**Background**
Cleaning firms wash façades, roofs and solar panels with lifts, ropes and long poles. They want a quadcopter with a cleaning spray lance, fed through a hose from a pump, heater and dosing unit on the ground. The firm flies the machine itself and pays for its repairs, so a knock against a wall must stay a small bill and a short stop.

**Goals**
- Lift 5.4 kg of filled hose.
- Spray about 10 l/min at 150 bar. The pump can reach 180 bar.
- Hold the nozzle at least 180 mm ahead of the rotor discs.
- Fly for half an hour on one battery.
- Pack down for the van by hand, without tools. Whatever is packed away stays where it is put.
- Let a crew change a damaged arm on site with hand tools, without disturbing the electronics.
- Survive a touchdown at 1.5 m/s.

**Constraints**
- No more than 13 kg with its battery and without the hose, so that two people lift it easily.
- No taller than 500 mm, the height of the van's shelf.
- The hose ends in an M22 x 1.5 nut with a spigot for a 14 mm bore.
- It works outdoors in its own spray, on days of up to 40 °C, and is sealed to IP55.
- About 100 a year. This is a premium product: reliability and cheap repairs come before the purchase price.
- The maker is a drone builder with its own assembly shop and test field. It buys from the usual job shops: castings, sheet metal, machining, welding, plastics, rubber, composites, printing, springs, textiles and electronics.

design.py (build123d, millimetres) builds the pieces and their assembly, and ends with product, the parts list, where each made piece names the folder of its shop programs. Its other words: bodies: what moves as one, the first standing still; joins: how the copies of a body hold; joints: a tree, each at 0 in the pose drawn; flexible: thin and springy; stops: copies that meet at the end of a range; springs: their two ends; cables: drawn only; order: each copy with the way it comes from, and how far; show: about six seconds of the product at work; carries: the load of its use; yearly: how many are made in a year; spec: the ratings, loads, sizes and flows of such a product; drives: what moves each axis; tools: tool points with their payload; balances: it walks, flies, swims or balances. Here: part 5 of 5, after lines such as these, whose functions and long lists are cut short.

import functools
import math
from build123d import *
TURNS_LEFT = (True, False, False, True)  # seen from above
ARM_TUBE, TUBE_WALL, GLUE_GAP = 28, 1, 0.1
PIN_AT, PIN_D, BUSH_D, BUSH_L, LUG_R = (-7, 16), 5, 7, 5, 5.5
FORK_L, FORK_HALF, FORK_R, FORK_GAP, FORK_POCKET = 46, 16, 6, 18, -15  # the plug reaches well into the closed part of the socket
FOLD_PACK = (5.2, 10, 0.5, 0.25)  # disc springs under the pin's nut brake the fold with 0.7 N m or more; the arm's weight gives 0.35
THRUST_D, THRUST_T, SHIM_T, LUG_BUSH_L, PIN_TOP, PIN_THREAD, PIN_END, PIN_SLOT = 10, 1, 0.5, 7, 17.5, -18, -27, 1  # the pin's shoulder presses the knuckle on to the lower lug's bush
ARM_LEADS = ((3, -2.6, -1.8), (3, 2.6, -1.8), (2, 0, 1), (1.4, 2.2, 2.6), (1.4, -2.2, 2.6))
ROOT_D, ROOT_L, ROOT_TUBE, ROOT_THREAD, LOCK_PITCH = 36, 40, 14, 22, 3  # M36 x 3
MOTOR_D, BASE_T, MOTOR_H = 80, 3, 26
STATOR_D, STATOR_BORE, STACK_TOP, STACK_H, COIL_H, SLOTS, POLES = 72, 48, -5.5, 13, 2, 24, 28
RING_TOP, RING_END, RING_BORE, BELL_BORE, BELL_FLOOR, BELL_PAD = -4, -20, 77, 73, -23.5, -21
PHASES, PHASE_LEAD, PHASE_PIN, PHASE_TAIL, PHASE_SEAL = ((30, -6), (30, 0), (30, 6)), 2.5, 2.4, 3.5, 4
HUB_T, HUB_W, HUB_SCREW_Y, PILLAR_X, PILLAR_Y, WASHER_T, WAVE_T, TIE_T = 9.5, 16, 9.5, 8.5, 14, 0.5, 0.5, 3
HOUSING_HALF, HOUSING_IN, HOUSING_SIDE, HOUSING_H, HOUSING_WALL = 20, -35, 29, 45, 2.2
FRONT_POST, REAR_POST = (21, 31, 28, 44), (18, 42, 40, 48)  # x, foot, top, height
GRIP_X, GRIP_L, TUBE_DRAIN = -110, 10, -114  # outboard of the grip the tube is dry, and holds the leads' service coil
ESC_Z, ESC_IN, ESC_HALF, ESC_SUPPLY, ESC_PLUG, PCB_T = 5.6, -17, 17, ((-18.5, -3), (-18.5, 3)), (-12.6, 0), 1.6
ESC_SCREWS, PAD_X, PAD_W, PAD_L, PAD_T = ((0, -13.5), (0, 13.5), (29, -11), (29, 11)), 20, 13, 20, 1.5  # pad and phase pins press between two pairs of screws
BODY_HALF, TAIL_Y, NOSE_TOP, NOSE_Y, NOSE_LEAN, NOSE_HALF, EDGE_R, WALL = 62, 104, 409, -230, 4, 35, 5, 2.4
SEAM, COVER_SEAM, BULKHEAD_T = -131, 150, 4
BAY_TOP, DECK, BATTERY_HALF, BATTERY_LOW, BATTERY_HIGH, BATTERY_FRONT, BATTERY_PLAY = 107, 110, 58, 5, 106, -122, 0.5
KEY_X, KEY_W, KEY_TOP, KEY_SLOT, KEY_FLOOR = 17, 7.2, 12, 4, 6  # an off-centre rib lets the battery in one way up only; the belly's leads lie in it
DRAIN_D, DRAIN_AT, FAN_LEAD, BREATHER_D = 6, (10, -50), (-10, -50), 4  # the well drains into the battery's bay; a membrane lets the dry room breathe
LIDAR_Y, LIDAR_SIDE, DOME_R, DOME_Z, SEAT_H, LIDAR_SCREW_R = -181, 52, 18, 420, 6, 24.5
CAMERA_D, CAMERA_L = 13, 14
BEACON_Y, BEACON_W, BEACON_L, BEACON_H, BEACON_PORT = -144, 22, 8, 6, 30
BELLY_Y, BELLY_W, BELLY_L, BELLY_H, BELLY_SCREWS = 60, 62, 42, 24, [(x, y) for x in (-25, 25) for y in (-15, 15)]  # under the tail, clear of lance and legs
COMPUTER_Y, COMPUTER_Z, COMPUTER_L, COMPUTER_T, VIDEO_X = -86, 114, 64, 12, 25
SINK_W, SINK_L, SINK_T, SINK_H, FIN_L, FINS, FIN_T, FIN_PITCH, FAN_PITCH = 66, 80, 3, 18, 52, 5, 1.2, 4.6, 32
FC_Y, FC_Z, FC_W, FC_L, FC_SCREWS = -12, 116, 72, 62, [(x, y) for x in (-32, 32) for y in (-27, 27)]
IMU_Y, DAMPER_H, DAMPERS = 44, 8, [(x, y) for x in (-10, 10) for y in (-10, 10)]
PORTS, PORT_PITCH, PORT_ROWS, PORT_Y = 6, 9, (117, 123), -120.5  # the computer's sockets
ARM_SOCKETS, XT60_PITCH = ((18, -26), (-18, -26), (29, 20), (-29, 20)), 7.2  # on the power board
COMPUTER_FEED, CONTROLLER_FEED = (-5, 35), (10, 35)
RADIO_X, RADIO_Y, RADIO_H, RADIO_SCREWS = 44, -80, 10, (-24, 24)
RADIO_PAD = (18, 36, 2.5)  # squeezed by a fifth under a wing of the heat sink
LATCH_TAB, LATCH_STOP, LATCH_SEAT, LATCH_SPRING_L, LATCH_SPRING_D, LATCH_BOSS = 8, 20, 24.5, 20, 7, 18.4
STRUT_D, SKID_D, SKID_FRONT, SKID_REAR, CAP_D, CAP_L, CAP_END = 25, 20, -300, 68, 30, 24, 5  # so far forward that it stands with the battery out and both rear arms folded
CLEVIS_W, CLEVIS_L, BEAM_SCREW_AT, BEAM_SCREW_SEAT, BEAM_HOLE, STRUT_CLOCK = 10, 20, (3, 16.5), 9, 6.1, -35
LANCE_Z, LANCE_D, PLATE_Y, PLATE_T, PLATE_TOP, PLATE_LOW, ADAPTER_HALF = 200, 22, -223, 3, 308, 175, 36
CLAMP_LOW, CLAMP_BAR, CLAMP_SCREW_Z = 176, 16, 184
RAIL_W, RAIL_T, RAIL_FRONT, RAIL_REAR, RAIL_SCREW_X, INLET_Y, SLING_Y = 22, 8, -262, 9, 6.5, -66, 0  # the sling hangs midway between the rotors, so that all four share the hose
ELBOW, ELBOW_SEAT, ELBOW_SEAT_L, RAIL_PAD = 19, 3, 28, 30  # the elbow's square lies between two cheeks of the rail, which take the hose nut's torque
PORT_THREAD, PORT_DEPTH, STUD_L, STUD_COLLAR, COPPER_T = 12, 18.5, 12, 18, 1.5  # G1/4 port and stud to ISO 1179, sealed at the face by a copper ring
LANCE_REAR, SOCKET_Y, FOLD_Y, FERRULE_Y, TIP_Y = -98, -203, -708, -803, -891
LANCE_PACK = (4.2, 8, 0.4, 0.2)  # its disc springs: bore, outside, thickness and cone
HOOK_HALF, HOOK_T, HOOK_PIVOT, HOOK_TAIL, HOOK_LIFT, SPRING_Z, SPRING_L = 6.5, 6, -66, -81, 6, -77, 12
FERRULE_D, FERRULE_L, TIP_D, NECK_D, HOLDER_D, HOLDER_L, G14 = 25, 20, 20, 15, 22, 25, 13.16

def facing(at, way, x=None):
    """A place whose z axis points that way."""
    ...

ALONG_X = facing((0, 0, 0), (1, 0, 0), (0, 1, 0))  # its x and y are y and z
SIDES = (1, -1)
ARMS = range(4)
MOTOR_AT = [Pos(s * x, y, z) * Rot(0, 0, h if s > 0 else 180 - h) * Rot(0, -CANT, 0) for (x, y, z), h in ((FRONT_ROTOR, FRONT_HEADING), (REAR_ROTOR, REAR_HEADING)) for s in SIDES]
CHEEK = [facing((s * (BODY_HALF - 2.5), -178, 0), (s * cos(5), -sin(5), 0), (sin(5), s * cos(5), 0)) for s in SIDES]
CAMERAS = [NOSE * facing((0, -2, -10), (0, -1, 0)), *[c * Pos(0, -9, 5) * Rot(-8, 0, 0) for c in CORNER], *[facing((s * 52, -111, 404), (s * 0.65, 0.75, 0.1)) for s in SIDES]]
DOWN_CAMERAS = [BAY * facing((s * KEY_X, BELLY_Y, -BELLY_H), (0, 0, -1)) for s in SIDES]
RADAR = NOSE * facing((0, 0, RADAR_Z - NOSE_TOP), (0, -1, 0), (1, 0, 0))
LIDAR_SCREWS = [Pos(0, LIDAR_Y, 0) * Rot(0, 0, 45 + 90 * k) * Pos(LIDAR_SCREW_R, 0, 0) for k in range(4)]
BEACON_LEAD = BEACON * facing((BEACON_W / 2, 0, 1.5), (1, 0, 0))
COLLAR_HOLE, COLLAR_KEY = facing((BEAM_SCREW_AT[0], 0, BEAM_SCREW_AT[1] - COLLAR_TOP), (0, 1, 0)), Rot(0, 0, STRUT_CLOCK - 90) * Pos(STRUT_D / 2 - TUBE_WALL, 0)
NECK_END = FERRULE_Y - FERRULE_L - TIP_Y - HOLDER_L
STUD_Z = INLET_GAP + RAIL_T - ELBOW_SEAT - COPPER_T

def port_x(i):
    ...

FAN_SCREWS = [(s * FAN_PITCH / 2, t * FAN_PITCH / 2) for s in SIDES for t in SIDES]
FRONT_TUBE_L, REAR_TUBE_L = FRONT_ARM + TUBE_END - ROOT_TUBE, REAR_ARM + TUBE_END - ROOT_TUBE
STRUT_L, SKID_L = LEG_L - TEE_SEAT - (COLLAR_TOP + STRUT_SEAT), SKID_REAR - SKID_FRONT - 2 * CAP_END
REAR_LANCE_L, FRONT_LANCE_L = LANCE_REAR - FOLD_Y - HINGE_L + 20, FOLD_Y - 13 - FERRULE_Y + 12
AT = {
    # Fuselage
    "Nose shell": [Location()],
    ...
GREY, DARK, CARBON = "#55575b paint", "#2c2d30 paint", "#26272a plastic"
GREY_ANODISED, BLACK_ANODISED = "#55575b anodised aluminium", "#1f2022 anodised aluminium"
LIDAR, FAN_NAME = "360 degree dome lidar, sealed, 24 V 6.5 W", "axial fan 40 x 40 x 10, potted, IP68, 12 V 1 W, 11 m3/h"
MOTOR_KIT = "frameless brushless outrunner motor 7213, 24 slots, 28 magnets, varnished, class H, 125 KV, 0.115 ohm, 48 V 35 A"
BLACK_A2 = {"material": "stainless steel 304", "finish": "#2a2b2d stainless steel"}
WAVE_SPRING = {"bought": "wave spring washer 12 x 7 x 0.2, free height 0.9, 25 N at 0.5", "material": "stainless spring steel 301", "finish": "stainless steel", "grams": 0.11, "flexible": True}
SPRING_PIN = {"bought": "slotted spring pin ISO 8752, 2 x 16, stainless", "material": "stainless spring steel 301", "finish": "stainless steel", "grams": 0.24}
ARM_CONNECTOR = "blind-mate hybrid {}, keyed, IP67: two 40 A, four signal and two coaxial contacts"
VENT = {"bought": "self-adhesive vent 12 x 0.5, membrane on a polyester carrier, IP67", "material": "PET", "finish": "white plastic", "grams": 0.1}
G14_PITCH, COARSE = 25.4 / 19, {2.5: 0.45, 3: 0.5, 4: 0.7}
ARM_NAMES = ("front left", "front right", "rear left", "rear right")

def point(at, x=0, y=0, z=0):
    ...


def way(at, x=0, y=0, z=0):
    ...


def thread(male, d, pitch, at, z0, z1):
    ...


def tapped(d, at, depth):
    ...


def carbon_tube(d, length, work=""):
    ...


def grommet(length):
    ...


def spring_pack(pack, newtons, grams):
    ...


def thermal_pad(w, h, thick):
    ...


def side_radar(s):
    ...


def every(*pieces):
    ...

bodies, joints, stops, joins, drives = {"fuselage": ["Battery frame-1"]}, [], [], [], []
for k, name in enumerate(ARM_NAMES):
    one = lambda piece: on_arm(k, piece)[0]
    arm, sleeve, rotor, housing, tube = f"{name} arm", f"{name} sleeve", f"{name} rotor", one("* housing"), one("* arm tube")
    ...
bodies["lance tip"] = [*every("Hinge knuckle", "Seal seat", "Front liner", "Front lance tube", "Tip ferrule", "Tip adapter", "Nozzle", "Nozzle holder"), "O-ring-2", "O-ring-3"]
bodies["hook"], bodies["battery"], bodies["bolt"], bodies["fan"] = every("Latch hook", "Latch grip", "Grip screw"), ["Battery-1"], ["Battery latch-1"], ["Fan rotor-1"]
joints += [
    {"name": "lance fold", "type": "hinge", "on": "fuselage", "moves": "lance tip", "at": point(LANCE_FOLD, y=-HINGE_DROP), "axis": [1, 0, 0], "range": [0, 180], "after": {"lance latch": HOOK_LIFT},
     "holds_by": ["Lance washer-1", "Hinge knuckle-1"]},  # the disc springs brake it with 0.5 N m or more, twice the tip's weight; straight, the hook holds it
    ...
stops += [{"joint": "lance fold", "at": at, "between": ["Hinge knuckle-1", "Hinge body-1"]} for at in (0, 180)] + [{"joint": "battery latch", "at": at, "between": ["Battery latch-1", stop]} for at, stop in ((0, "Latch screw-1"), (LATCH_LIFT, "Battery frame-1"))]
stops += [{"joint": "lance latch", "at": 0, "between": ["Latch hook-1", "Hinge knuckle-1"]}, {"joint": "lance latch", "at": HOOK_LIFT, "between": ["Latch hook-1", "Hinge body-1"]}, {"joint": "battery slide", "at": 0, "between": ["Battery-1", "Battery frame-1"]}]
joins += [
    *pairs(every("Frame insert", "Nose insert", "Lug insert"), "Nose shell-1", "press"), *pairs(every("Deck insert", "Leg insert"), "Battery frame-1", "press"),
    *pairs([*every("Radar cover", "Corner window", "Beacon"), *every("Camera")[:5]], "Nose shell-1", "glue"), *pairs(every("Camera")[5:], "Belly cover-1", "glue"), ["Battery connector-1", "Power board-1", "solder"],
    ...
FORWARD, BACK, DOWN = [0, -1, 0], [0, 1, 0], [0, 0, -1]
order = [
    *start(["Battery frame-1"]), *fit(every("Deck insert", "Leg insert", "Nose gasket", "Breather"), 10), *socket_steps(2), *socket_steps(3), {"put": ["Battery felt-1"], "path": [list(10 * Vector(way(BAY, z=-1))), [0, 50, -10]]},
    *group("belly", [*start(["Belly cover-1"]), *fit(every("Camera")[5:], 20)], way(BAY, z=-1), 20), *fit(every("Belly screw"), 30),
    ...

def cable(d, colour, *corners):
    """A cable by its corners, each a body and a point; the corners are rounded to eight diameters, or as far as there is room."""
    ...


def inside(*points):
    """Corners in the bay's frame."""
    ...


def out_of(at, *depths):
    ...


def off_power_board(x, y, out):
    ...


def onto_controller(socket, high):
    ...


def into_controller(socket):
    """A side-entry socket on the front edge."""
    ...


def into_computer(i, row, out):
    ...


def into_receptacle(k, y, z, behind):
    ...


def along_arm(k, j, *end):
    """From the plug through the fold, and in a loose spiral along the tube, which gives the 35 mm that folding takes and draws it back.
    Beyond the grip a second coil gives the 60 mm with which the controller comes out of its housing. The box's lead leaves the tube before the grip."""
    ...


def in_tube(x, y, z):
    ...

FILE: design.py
def arm_cables(k):
    """Each lead in two lengths: in the fuselage up to the receptacle, and in the arm from the plug."""
    s, front, name, (x, y), board = SIDES[k % 2], k < 2, ARM_NAMES[k], ARM_SOCKETS[k], ESC_Z + PCB_T
    ways_in, ends = [], []
    for pole, pad_at, (_, *offset) in zip((-1, 1), ESC_SUPPLY, ARM_LEADS):
        shift = pole * XT60_PITCH / 2 * (1 if front else -1)
        corners = ((18, -162, 92), (11, -194, 92)) if front else ((34.5, -158, 136), (34.5, -40, 136), (42, 5, 126))  # in front a service loop, for the nose to stand off
        ways_in += [[*off_power_board(x + shift, y, 34), *inside(*[(s * out + shift, *p) for out, *p in corners])]]
        ends += [[in_tube(pad_at[0], *offset), (*pad_at, board)]]
    ways_in += [[*onto_controller(name, 136)[::-1], *inside((s * 26.5, -40, 135), (s * 26.5, -152, 135), (s * 26.5, -165, 100), (s * 7, -190, 66))] if front else onto_controller(name, 134)[::-1]]
    post = (FRONT_POST if front else REAR_POST)[0] / 2 + (MOTOR_D / 2 - HOUSING_HALF) / 2
    ends += [[in_tube(ESC_PLUG[0], *ARM_LEADS[2][1:]), (*ESC_PLUG, board)], [in_tube(-16, *ARM_LEADS[3][1:]), (9, 0, 24), (10.5, 0, 38.5), (post, 0, 38.5), (post, 0, HOUSING_H + 3)]]
    if front:
        ends += [[in_tube(TUBE_DRAIN - 4.5, 0, 2), in_tube(TUBE_DRAIN - 0.8, 0, ARM_TUBE / 2 + 2.7), in_tube(-103.5, 0, ARM_TUBE / 2 + 2.7)]]
        for j in (0, 1):
            x, z, low = RADIO_X - 6 - 2.5 * j, 122 - 4 * k, 66 - 6 * k - 3 * j
            ways_in += [inside((x, RADIO_Y - 20, z), (x, -153 + 3 * k, z), (x + 6, -153 + 3 * k, low), (s * (22 - 5 * j), -190 - 2 * j, low))]
    else:
        x = -RADIO_X - 2 - 3 * (k - 2)
        ways_in += [inside((x, RADIO_Y + 20, 122), (x, -50, 122), *([(-34, -34, 124), (-14, -18, 132), (20, 16, 142)] if s > 0 else [(x, -12, 140), (-39, 18, 137)]))]
    leads = []
    for j, (d, *offset), colour, behind, way_in, end in zip(range(5), ARM_LEADS, ("black", "red", "grey", "brown", "brown"), (20, 20, 32, 22, 22) if front else (12, 12, 15, 12), ways_in, ends):
        leads += [cable(d, colour, *way_in, *into_receptacle(k, *offset, behind)), cable(d, colour, *along_arm(k, j, *end))]
    return leads + [cable(PHASE_LEAD, "black", *[(f"{name} arm", point(MOTOR_AT[k], *at, z)) for z in (STACK_TOP + COIL_H, ESC_Z)]) for at in PHASES]

def fuselage_cables():
    cameras = [cable(1.6, "black", *out_of(CAMERAS[0], CAMERA_L + 1, CAMERA_L + 7.5), ("fuselage", (0, -208.5, 370)), *into_computer(3, 1, 40))]
    for s, corner, ear, (i, j) in zip(SIDES, CAMERAS[1:3], CAMERAS[3:], ((1, 0), (4, 5))):
        cameras += [cable(1.6, "black", *out_of(corner, CAMERA_L + 1, CAMERA_L + 9), *inside((s * 29, -205, 126)), *into_computer(i, 1, 50)),
                    cable(1.6, "black", *out_of(ear, CAMERA_L + 1, CAMERA_L + 6.5), *inside((s * 39, -159, 145), (s * 26, -158, 142)), *into_computer(j, 1, 34))]
    for s, at, i in zip(SIDES, DOWN_CAMERAS, (1, 4)):  # out of the pod, along the bay's rib and through the bulkhead
        x, low = KEY_X + s * 0.85, KEY_FLOOR + 1
        across = inside((-KEY_X, BELLY_Y, -3.5), (x, BELLY_Y, -3.5)) if s < 0 else []
        cameras += [cable(1.6, "black", *out_of(at, CAMERA_L + 1), *across, *inside((x, BELLY_Y, low), (x, SEAM + 40, low), (x, SEAM + 14, KEY_TOP - 0.6), (x, SEAM - 52, KEY_TOP - 0.6)), *into_computer(i, 0, 62))]
    radars = [cable(2, "grey", *out_of(RADAR, 11, 30), *into_computer(2, 0, 50))]
    radars += [cable(2, "grey", *out_of(cheek * Pos(s * -9.5, 352), WALL + 7, WALL + 24), *into_computer(i, 0, 50)) for s, cheek, i in zip(SIDES, CHEEK, (0, 5))]
    return [*cameras, *radars, cable(3, "black", *[("fuselage", (port_x(2), LIDAR_Y + 15, NOSE_TOP - WALL - down)) for down in (26, 37)], *into_computer(2, 1, 22)),
            cable(3, "red", *off_power_board(*COMPUTER_FEED, 24), *into_computer(3, 0, 42)),
            cable(3, "red", *off_power_board(*CONTROLLER_FEED, 20), *inside((36, -158, 106), (36, -158, 131.5), (36, -40, 131.5)), *onto_controller("supply", 131.5)),
            cable(2, "grey", *out_of(BEACON_LEAD, 0, -20), ("fuselage", (31, -162, 400)), *inside((BEACON_PORT, -194, PORT_ROWS[1]), (BEACON_PORT, PORT_Y, PORT_ROWS[1]))),
            cable(2, "grey", *inside((0, COMPUTER_Y + COMPUTER_L / 2 + 1, FC_Z + PCB_T + 1.2)), into_controller("computer")[1]),
            cable(2, "blue", *inside((VIDEO_X, COMPUTER_Y + COMPUTER_L / 2 + 1, 123), (VIDEO_X, -45, 123), (RADIO_X + 6, -45, 122), (RADIO_X + 6, RADIO_Y + 20, 122))),
            *[cable(2, "grey", *inside(*[(s * (RADIO_X - 7), RADIO_Y + y, 120) for y in (20, 27)]), *into_controller(socket)) for s, socket in zip(SIDES, ("radio", "satellite"))],
            cable(2, "grey", *inside((0, IMU_Y, DECK + DAMPER_H + 12), (0, IMU_Y, 144)), *onto_controller("inertial", 144)),
            cable(2, "red", *inside((FAN_LEAD[0], COMPUTER_Y + 20, 149), (*FAN_LEAD, 149), (*FAN_LEAD, 118), (-12, -38, 122), (-18, -28, 134)), *onto_controller("fan", 134))]


product = {
    "name": "Hose-fed cleaning quadcopter with folding spray lance",
    "yearly": 100,
    "pieces": {
        "Nose shell": {"folder": "nose_shell", "material": "PA12", "finish": GREY},
        "Battery frame": {"folder": "battery_frame", "material": "PA12", "finish": GREY},
        "Top cover": {"folder": "top_cover", "material": "PA12", "finish": GREY},
        "Nose gasket": {"folder": "nose_gasket", "material": "foam", "finish": "black rubber"},
        "Cover gasket": {"folder": "cover_gasket", "material": "foam", "finish": "black rubber"},
        "Well gasket": {"folder": "well_gasket", "material": "foam", "finish": "black rubber"},
        "Connector gasket": {"folder": "connector_gasket", "material": "foam", "finish": "black rubber"},
        "Lidar gasket": {"folder": "lidar_gasket", "material": "foam", "finish": "black rubber"},
        "Breather": VENT,
        "Radar cover": {"folder": "radar_cover", "material": "PA12", "finish": GREY},
        "Corner window": {"folder": "corner_window", "material": "acrylic", "finish": "black plastic"},
        "Belly cover": {"folder": "belly_cover", "material": "PA12", "finish": GREY},
        "Belly screw": {"bought": "TAPPING 2.2x6.5", **BLACK_A2},
        "Frame insert": {"bought": "INSERT M4x6"},
        "Frame screw": {"bought": "ISO7380 M4x12", "finish": "stainless steel"},
        "Cover screw": {"bought": "TAPPING 2.9x13", **BLACK_A2},
        "Lidar body": {"bought": LIDAR, "material": "aluminium", "finish": "black paint", "grams": 130, "threads": [tapped(2.5, Pos(0, -LIDAR_Y) * at * Pos(0, 0, NOSE_TOP - WALL), 7) for at in LIDAR_SCREWS]},
        "Lidar dome": {"bought": LIDAR, "material": "glass", "finish": "#0b7f96 plastic", "grams": 15},
        "Lidar screw": {"bought": "ISO4762 M2.5x8", **BLACK_A2},
        "Camera": {"bought": "sealed camera module, 13 mm, wide-angle lens, 5 V 0.6 W", "material": "aluminium", "finish": "black plastic", "grams": 5},
        "Beacon": {"bought": "sealed white LED strobe beacon 22 x 8 x 6, with flash driver and control line, 5 V 1 W mean", "material": "PC", "finish": "clear", "grams": 2},
        "Front radar": {"bought": "60 GHz radar module, 5 V 2 W", "material": "ABS", "finish": "black plastic", "grams": 25},
        "Radar screw": {"bought": "TAPPING 2.2x6.5", "finish": "stainless steel"},
        "Left radar": side_radar(1),
        "Right radar": side_radar(-1),
        "Cheek screw": {"bought": "ISO7380 M2.5x6", "finish": "stainless steel"},
        "Power board": {"folder": "power_board", "material": "FR4", "finish": "green plastic"},
        "Battery connector": {"bought": "sealed floating blade battery connector for boards, with flange, 60 V 120 A, with signal pins", "material": "PBT", "finish": "black plastic", "grams": 26},
        "Power board screw": {"bought": "TAPPING 2.9x9.5", "finish": "stainless steel"},
        "Computer": {"bought": "vision computer module with heat spreader and fused sensor ports, 24 V 12 W", "material": "aluminium", "finish": "black paint", "grams": 70},
        "Heat sink": {"folder": "heat_sink", "material": "aluminium 6061-T6", "finish": BLACK_ANODISED, "threads": [tapped(3, Pos(x, y, SINK_H), 7) for x, y in FAN_SCREWS]},
        "Deck insert": {"bought": "INSERT M3x5"},
        "Sink screw": {"bought": "ISO4762 M3x20", "finish": "stainless steel"},
        "Drain tube": {"bought": "PVC tube 6 x 4, 22 long", "material": "PVC", "finish": "white plastic", "grams": 0.5},
        "Fan grommet": {"bought": "rubber sealing sleeve for a 2 mm lead in a 3.4 hole", "material": "rubber EPDM", "finish": "black rubber", "grams": 0.03},
        "Fan frame": {"bought": FAN_NAME, "material": "pbt, glass-filled", "finish": "black plastic", "grams": 9.9},
        "Fan rotor": {"bought": FAN_NAME, "material": "pbt, glass-filled", "finish": "dark grey plastic", "grams": 6.8},
        "Fan screw": {"bought": "ISO7380 M3x16", "finish": "stainless steel"},
        "Flight controller": {"folder": "flight_controller", "material": "FR4", "finish": "green plastic"},
        "Controller screw": {"bought": "TAPPING 2.2x6.5", "finish": "stainless steel"},
        "Damper": {"bought": "self-adhesive silicone gel damper 6 x 8", "material": "silicone", "finish": "blue rubber", "grams": 0.3},
        "Inertial module": {"bought": "inertial module with barometer and compass, 5 V 0.5 W", "material": "aluminium", "finish": "black paint", "grams": 28},
        "Radio": {"bought": "2.4 and 5.8 GHz video and control radio with Ethernet and serial ports, 12 V 5 W", "material": "aluminium", "finish": "aluminium", "grams": 20},
        "Radio pad": thermal_pad(*RADIO_PAD),
        "Satellite receiver": {"bought": "two-antenna RTK satellite receiver, 5 V 1 W", "material": "aluminium", "finish": "aluminium", "grams": 16},
        "Radio screw": {"bought": "TAPPING 2.2x6.5", "finish": "stainless steel"},
        "Battery": {"bought": "lithium-ion flight battery 13S4P, 48.2 V 20.25 Ah 977 Wh, 120 A, sealed, with handle, power switch, fuse, protection board and thermistor", "material": "PC", "finish": "#1d1e20 plastic", "grams": 4720},
        "Battery felt": {"bought": "self-adhesive felt strip 80 x 12 x 3, against rattle", "material": "felt", "finish": "black felt", "grams": 0.8},
        "Battery latch": {"folder": "battery_latch", "material": "PA12", "finish": "black plastic"},
        "Latch spring": {"folder": "latch_spring", "material": "stainless steel 304", "finish": "stainless steel"},
        "Latch screw": {"bought": "TAPPING 2.9x9.5", **BLACK_A2},
        "Leg collar": {"folder": "leg_collar", "material": "aluminium 6061-T6", "finish": GREY_ANODISED, "threads": [thread(False, 6, 1, COLLAR_HOLE, -CLEVIS_W / 2, -13.5)]},
        "Leg beam": {"folder": "leg_beam", "material": "aluminium 7075-T6", "finish": GREY_ANODISED},
        "Beam screw": {"bought": "ISO4762 M6x25", **BLACK_A2},
        "Leg insert": {"bought": "INSERT M4x6"},
        "Leg washer": {"bought": "ISO7089 M4", **BLACK_A2},
        "Leg screw": {"bought": "ISO7380 M4x30", **BLACK_A2},
        "Strut": carbon_tube(STRUT_D, STRUT_L, ", ends notched"),
        "Strut key": SPRING_PIN,
        "Skid tee": {"folder": "skid_tee", "material": "PA12", "finish": DARK},
        "Skid": carbon_tube(SKID_D, SKID_L, ", one pin hole"),
        "Skid pin": SPRING_PIN,
        "Skid cap": {"folder": "skid_cap", "material": "rubber EPDM", "finish": "black rubber"},
        "Hinge fork": {"folder": "hinge_fork", "material": "aluminium 6061-T6", "finish": GREY_ANODISED},
        "Seat plate": {"folder": "seat_plate", "material": "aluminium 6061-T6", "finish": BLACK_ANODISED},
        "Fork bolt": {"bought": "ISO4762 M3x40", **BLACK_A2},
        "Fork nut": {"bought": "ISO10511 M3", "finish": "stainless steel"},
        "Hinge pin": {"folder": "hinge_pin", "material": "stainless steel 420", "finish": "stainless steel", "threads": [thread(True, PIN_D, 0.8, Location(), PIN_END, PIN_THREAD)]},
        "Hinge nut": {"bought": "ISO7040 M5", "finish": "stainless steel"},
        "Hinge shim": {"bought": "shim ring DIN 988, 5 x 10 x 0.5, hard stainless", "material": "stainless spring steel 301", "finish": "stainless steel", "grams": 0.23},
        "Lug bush": {"bought": "flanged bronze bush 5 x 7 x 7, flange 10 x 1", "material": "phosphor bronze", "finish": "bronze", "grams": 1.5},
        "Arm root": {"folder": "arm_root", "material": "aluminium 6061-T6", "finish": GREY_ANODISED, "threads": [thread(True, ROOT_D, LOCK_PITCH, ALONG_X, ROOT_THREAD, ROOT_L)]},
        "Hinge bush": {"bought": "plain bush 5 x 7 x 5, steel-backed, PTFE-lined", "material": "mild steel with sintered bronze and PTFE lining", "finish": "tin-plated steel", "grams": 0.71},
        "Fold spring": spring_pack(FOLD_PACK, 650, 1.4),
        "Root key": SPRING_PIN,
        "Arm plug": {"bought": ARM_CONNECTOR.format("plug"), "material": "PBT", "finish": "black plastic", "grams": 11},
        "Arm receptacle": {"bought": ARM_CONNECTOR.format("receptacle"), "material": "PBT", "finish": "black plastic", "grams": 13},
        "Receptacle collar": {"folder": "receptacle_collar", "material": "foam", "finish": "black rubber"},
        "Fork grommet": grommet(-FORK_POCKET),
        "Root grommet": grommet(ROOT_TUBE),
        "Harness grip": {"bought": "split four-hole rubber sealing and strain-relief insert for a 26 mm bore, 10 long", "material": "rubber EPDM", "finish": "black rubber", "grams": 6.9},
        "Lock ring": {"bought": "ORING 31.5x2.5", "material": "rubber EPDM"},
        "Lock sleeve": {"folder": "lock_sleeve", "material": "aluminium 6061-T6", "finish": GREY_ANODISED, "threads": [thread(False, ROOT_D, LOCK_PITCH, Location(), ROOT_THREAD, ROOT_L)]},
        "Front arm tube": carbon_tube(ARM_TUBE, FRONT_TUBE_L, ", ends notched, cross-drilled"),
        "Rear arm tube": carbon_tube(ARM_TUBE, REAR_TUBE_L, ", ends notched, one drain hole"),
        "Front housing": {"folder": "front_housing", "material": "PA12", "finish": DARK},
        "Rear housing": {"folder": "rear_housing", "material": "PA12", "finish": DARK},
        "Front post": {"folder": "front_post", "material": "PA12", "finish": DARK},
        "Rear post": {"folder": "rear_post", "material": "PA12", "finish": DARK},
        "Front antenna": {"bought": "2.4 and 5.8 GHz dipole antenna 16 x 36", "material": "ABS", "finish": "black plastic", "grams": 5},
        "Rear antenna": {"bought": "helical multi-band satellite antenna 28 x 40", "material": "ABS", "finish": "black plastic", "grams": 12},
        "Lamp lens": {"folder": "lamp_lens", "material": "acrylic", "finish": "clear"},
        "Clamp insert": {"bought": "INSERT M3x5"},
        "Clamp screw": {"bought": "ISO7380 M3x16", **BLACK_A2},
        "Collar insert": {"bought": "INSERT M3x3"},
        "Collar screw": {"bought": "ISO7380 M3x4", **BLACK_A2},
        "Box top": {"folder": "box_top", "material": "PA12", "finish": DARK},
        "Box bottom": {"folder": "box_bottom", "material": "PA12", "finish": DARK},
        "Box antenna": {"bought": "2.4 and 5.8 GHz patch antenna 36 x 20 x 3", "material": "FR4", "finish": "green plastic", "grams": 4},
        "Box screw": {"bought": "TAPPING 2.2x9.5", **BLACK_A2},
        "Motor controller": {"folder": "motor_controller", "material": "FR4", "finish": "green plastic"},
        "Phase socket": {"bought": "gold-plated hyperbolic contact socket for a 2.4 mm pin, 35 A", "material": "brass", "finish": "brass", "grams": 0.4},
        "Link post": {"bought": "tinned board-to-board solder post, 1 mm pins, 6 mm between the boards, 8 A", "material": "brass", "finish": "tin-plated steel", "grams": 0.19},
        "Capacitor board": {"folder": "capacitor_board", "material": "FR4", "finish": "green plastic"},
        "Lamp header": {"bought": "right-angle pin header, four pins, 2 mm pitch", "material": "brass", "finish": "black plastic", "grams": 0.15},
        "Lamp board": {"folder": "lamp_board", "material": "FR4", "finish": "green plastic"},
        "Driver screw": {"bought": "TAPPING 2.2x6.5", "finish": "stainless steel"},
        "Thermal pad": thermal_pad(PAD_W, PAD_L, PAD_T),
        "Cooler": {"folder": "cooler", "material": "aluminium 6061-T6", "finish": BLACK_ANODISED},
        "Housing gasket": {"folder": "housing_gasket", "material": "foam", "finish": "black rubber"},
        "Housing vent": VENT,
        "Phase seal": {"bought": "lipped silicone single-wire seal for a 2.5 mm lead in a 4 mm hole", "material": "silicone", "finish": "black rubber", "grams": 0.05},
        "Heat washer": {"bought": "glass-epoxy insulating washer 3.2 x 7 x 1.5", "material": "FR4", "finish": "green plastic", "grams": 0.085},
        "Motor insert": {"bought": "INSERT M3x5"},
        "Motor screw": {"bought": "ISO4762 M3x14", "finish": "stainless steel"},
        "Motor base": {"folder": "motor_base", "material": "aluminium 6061-T6", "finish": GREY_ANODISED},
        "Stator": {"bought": MOTOR_KIT, "material": "electrical steel and copper", "finish": "copper", "grams": 204},
        "Preload washer": {"bought": "wave spring washer for bearing 608, 21.6 x 17.8 x 0.3, 30 N", "material": "spring steel", "finish": "bright steel", "grams": 0.277, "flexible": True},
        "Outer race": {"bought": "BEARING 6900"},
        "Inner race": {"bought": "BEARING 6900"},
        "Motor bell": {"folder": "motor_bell", "material": "aluminium 7075-T6", "finish": BLACK_ANODISED, "threads": [tapped(3, Pos(0, s * HUB_SCREW_Y, BELL_PAD), BELL_PAD + MOTOR_H) for s in SIDES]},
        "Magnet ring": {"bought": MOTOR_KIT, "material": "steel and NdFeB", "finish": DARK, "grams": 90},
        "Motor shaft": {"folder": "motor_shaft", "material": "stainless steel 420", "finish": "stainless steel"},
        "Circlip": {"bought": "shaft circlip DIN 471 10 x 1, groove 9.6 x 1.1, stainless", "material": "stainless spring steel 301", "finish": "stainless steel", "grams": 0.427},
        "Prop hub": {"folder": "prop_hub", "material": "aluminium 7075-T6", "finish": BLACK_ANODISED},
        "Hub screw": {"bought": "ISO4762 M3x25", "finish": "stainless steel"},
        "Right blade": {"folder": "right_blade", "material": "PA6-GF30", "finish": "#34363b plastic"},
        "Left blade": {"folder": "left_blade", "material": "PA6-GF30", "finish": "#34363b plastic"},
        "Blade bush": {"bought": "bronze bush ISO 4379, 6 x 10 x 6", "material": "phosphor bronze", "finish": "bronze", "grams": 2.6},
        "Blade washer": {"bought": "ptfe washer 6.2 x 16 x 0.5", "material": "PTFE", "finish": "white plastic", "grams": 0.19},
        "Blade spring": WAVE_SPRING,
        "Tie plate": {"folder": "tie_plate", "material": "aluminium 7075-T6", "finish": BLACK_ANODISED},
        "Blade screw": {"bought": "shoulder screw ISO 7379, 6 x 16, M5, hardened stainless", "material": "stainless steel 420, hardened", "finish": "stainless steel", "grams": 7.2, "threads": [thread(True, 5, 0.8, Location(), -2.4, -9.5)]},
        "Blade spacer": {"bought": "stainless spacer 5.1 x 9 x 3", "material": "stainless steel 304", "finish": "stainless steel", "grams": 1},
        "Blade nut": {"bought": "all-metal lock nut ISO 7042 M5, full height", "material": "stainless steel 304", "finish": "stainless steel", "grams": 1.4, "threads": [thread(False, 5, 0.8, Location(), 0, 5.1)]},
        "Adapter plate": {"folder": "adapter_plate", "material": "phenolic laminate", "finish": CARBON},
        "Side plate": {"folder": "side_plate", "material": "phenolic laminate", "finish": CARBON},
        "Nose insert": {"bought": "INSERT M4x6"},
        "Nose bolt": {"bought": "ISO7380 M4x10", "finish": "stainless steel"},
        "Plate top screw": {"bought": "TAPPING 2.2x9.5", **BLACK_A2},
        "Lug insert": {"bought": "INSERT M3x5"},
        "Lug screw": {"bought": "ISO7380 M3x8", "finish": "stainless steel"},
        "Adapter screw": {"bought": "ISO7380 M3x8", "finish": "stainless steel"},
        "Front clamp": {"folder": "front_clamp", "material": "aluminium 6061-T6", "finish": BLACK_ANODISED},
        "Rear clamp": {"folder": "rear_clamp", "material": "aluminium 6061-T6", "finish": BLACK_ANODISED},
        "Pinch screw": {"bought": "ISO4762 M3x14", "finish": "stainless steel"},
        "Lance rail": {"folder": "lance_rail", "material": "aluminium 6061-T6", "finish": BLACK_ANODISED},
        "Rail screw": {"bought": "ISO4762 M3x14", "finish": "stainless steel"},
        "Rail end screw": {"bought": "ISO7380 M3x6", "finish": "stainless steel"},
        "Lance socket": {"folder": "lance_socket", "material": "aluminium 6061-T6", "finish": BLACK_ANODISED},
        "Socket screw": {"bought": "ISO7380 M3x4", **BLACK_A2},
        "Rear lance tube": carbon_tube(LANCE_D, REAR_LANCE_L),
        "Rear liner": {"folder": "rear_liner", "material": "stainless steel 316", "finish": "stainless steel"},
        "Liner spacer": {"bought": "rubber damping bush for a 6 mm tube in a 20 mm bore, 8 long", "material": "rubber EPDM", "finish": "black rubber", "grams": 2.7},
        "Inlet elbow": {"bought": "cutting-ring elbow, 6 x 1 tube to G1/4 port ISO 1179-1, 315 bar", "material": "stainless steel 316", "finish": "stainless steel", "grams": 85,
                        "threads": [thread(False, G14, G14_PITCH, facing((0, CLAMP_LOW - ELBOW_SEAT - LANCE_Z, 0), (0, 1, 0)), 0, PORT_THREAD)]},
        "Inlet union": {"folder": "inlet_union", "material": "stainless steel 316", "finish": "stainless steel", "threads": [thread(True, G14, G14_PITCH, Location(), STUD_Z + 2.65, STUD_Z + STUD_L), thread(True, 22, 1.5, Location(), -20, -8)]},
        "Inlet washer": {"bought": "rubber washer 18.4 x 28 x 3", "material": "rubber EPDM", "finish": "black rubber", "grams": 1.2},
        "Inlet seal": {"bought": "copper sealing ring DIN 7603 A, 14 x 18 x 1.5", "material": "copper", "finish": "copper", "grams": 1.3},
        "O-ring": {"bought": "ORING 6x1.5", "material": "rubber EPDM"},  # 90 Shore, for 180 bar
        "Back-up ring": {"bought": "split PTFE back-up ring for an O-ring 6 x 1.5, 6 x 8.4 x 0.8", "material": "PTFE", "finish": "white plastic", "grams": 0.05, "flexible": True},
        "Hinge body": {"folder": "hinge_body", "material": "aluminium 6061-T6", "finish": BLACK_ANODISED},
        "Hinge screw": {"bought": "ISO7380 M3x4", "finish": "stainless steel"},
        "Hinge collar screw": {"bought": "ISO10642 M3x6", "finish": "stainless steel"},
        "Seal gland": {"folder": "seal_gland", "material": "stainless steel 316", "finish": "stainless steel"},
        "Left link": {"folder": "left_link", "material": "aluminium 6061-T6", "finish": BLACK_ANODISED},
        "Right link": {"folder": "right_link", "material": "aluminium 6061-T6", "finish": BLACK_ANODISED},
        "Link dowel": {"bought": "hardened dowel pin 4 m6 x 30, stainless, ISO 8734", "material": "stainless steel 420, hardened", "finish": "stainless steel", "grams": 2.9},
        "Link front screw": {"bought": "ISO7380 M4x16", "finish": "stainless steel"},
        "Link rear screw": {"bought": "ISO7380 M4x12", **BLACK_A2},
        "Lance pin": {"bought": "headed hinge pin 4 x 40 with clip groove, hardened stainless", "material": "stainless steel 420, hardened", "finish": "stainless steel", "grams": 4.4},
        "Lance washer": spring_pack(LANCE_PACK, 420, 0.7),
        "Lance clip": {"bought": "DIN6799 3.2", "finish": "stainless steel"},
        "Latch hook": {"folder": "latch_hook", "material": "aluminium 7075-T6", "finish": GREY_ANODISED},
        "Latch grip": {"folder": "latch_grip", "material": "PA12", "finish": "orange paint"},
        "Grip screw": {"bought": "ISO7380 M2.5x8", "finish": "stainless steel"},
        "Hook pin": {"bought": "hardened dowel pin 4 m6 x 20, stainless, ISO 8734", "material": "stainless steel 420, hardened", "finish": "stainless steel", "grams": 1.9},
        "Hook spring": {"folder": "hook_spring", "material": "stainless steel 304", "finish": "stainless steel"},
        "Hinge knuckle": {"folder": "hinge_knuckle", "material": "aluminium 6061-T6", "finish": BLACK_ANODISED},
        "Seal seat": {"folder": "seal_seat", "material": "stainless steel 316", "finish": "stainless steel"},
        "Front liner": {"folder": "front_liner", "material": "stainless steel 316", "finish": "stainless steel"},
        "Front lance tube": carbon_tube(LANCE_D, FRONT_LANCE_L),
        "Tip ferrule": {"folder": "tip_ferrule", "material": "aluminium 6061-T6", "finish": BLACK_ANODISED, "threads": [thread(False, 12, 1, Location(), 12, FERRULE_L)]},
        "Tip adapter": {"folder": "tip_adapter", "material": "stainless steel 316", "finish": "polished stainless steel", "threads": [thread(True, 12, 1, Location(), -8, -2), thread(True, G14, G14_PITCH, Location(), NECK_END + 2.65, NECK_END + 10)]},
        "Nozzle": {"bought": "high-pressure flat-fan nozzle tip with flange, 25 degrees, 10 l/min at 150 bar, hardened stainless", "material": "stainless steel 420, hardened", "finish": "stainless steel", "grams": 6},
        "Nozzle holder": {"folder": "nozzle_holder", "material": "stainless steel 316", "finish": "polished stainless steel", "threads": [thread(False, G14, G14_PITCH, Location(), 0.3, 10)]},
    },
    "bodies": bodies,
    "joins": joins,
    "joints": joints,
    "stops": stops,
    "drives": drives,
    "springs": [{"copy": "Hook spring-1", "from": ["fuselage", point(AT["Hook spring"][0])], "to": ["hook", point(AT["Hook spring"][0], z=SPRING_L)]},
                {"copy": "Latch spring-1", "from": ["fuselage", point(AT["Latch spring"][0], z=LATCH_SPRING_L)], "to": ["bolt", point(AT["Latch spring"][0])]}],
    "tools": [{"on": "Nozzle holder-1", "at": [0, TIP_Y, LANCE_Z], "payload_kg": 0},  # the jet
              {"on": "Lance rail-1", "at": [0, SLING_Y, CLAMP_LOW - RAIL_T], "payload_kg": 5.4}],  # the lifted, filled hose in its sling; with it each front rotor hovers at 48 N, 1.65 N m and 22 A
    #   48.2 V, 108 A at the peak: battery (its own switch and protection cut everything) > blade connector > power board > four XT60 sockets > the arms' receptacles. All parts on it bear 100 V, behind six clamps.
    #   12 V, 0.75 A for flight controller, radio and fan; 24 V, 0.5 A for the computer; 24 V, 0.7 A for its sensors: three converters on the power board, each behind a 1 A fuse.
    #   One four-core lead goes to the computer. One six-core lead takes the 12 V, a spare 24 V and the battery's data bus to the flight controller, which runs on either rail.
    #   5 V, 0.4 A and 3.3 V, 0.2 A: made on the flight controller. 12 V and 3.3 V for gates, lamp and logic: two step-down converters on each motor controller.
    # Each motor: three stiff phase leads, whose 2.4 mm pins pass the cooler's seals and plug into its controller as it is pushed on; shunts there limit it to 35 A. It has no brake or encoder; the controller reads the open phase.
    # Each motor controller: a red and a black 2.5 mm2 lead from the power board, and a four-core lead from the flight controller with the CAN bus and a pulse line of its own.
    # On each controller stand its capacitor board and its lamp board, which shines red on the front arms and green on the rear ones, and flashes warnings.
    # The pilot's stop command goes over both; the battery's switch cuts the drives.
    # Lidar (24 V), seven cameras, three radars and the beacon (5 V): one cable each, with supply, return and data cores, from the computer. An Ethernet lead takes its video to the radio.
    # Radio and fan (12 V) and satellite receiver (5 V), each behind a resetting fuse, inertial module (5 V), and the computer's data line: one such cable each from the flight controller.
    # Antennas: a coaxial lead from each front post and arm box to the radio, and from each rear post to the satellite receiver.
    "cables": [*[lead for k in ARMS for lead in arm_cables(k)], *fuselage_cables()],
    "balances": True,
    # Every machine screw goes in with medium thread locker. An arm's leads are drawn through it, and crimped to its plug, before the plug is bonded in
    "order": order,
    "show": [{"move": {f"{name} rotor": 2160 if left else -2160 for name, left in zip(ARM_NAMES, TURNS_LEFT)}, "seconds": 4, "steady": True},
             {"move": {"lance latch": HOOK_LIFT}, "seconds": 0.4}, {"move": {"lance fold": 170}, "seconds": 1.2}, {"move": {"lance fold": 0}, "seconds": 1.2}, {"move": {"lance latch": 0}, "seconds": 0.4}],
    "carries": [{"on": ["Lance rail-1"], "newtons": 53}],
    # IP55: gaskets close the dry room, the screws and leads through its walls are bedded in sealant, and the cooling air passes beside it. The arms are shut at plug and grip, and each motor housing by its cooler's gasket and seals
    "spec": {"grams": 10310,
             "size": [None, None, 440], "mates": [["Inlet union-1", "M22x1.5"]], "volts": 48, "watts": 1900, "run_hours": 0.5, "ip": 55,
             "loads": [{"on": "Nozzle holder-1", "newtons": 82, "way": BACK}, {"in": "Rear liner-1", "bar": 180}, *[{"on": bell, "newtons": 75, "way": way(at, z=1)} for bell, at in zip(every("Motor bell"), MOTOR_AT)]],
             "flows": [{"of": "water", "bar": 180, "in": point(AT["Inlet union"][0], z=-16), "out": point(AT["Nozzle"][0], z=7.8), "bore": 1.1}]},
}
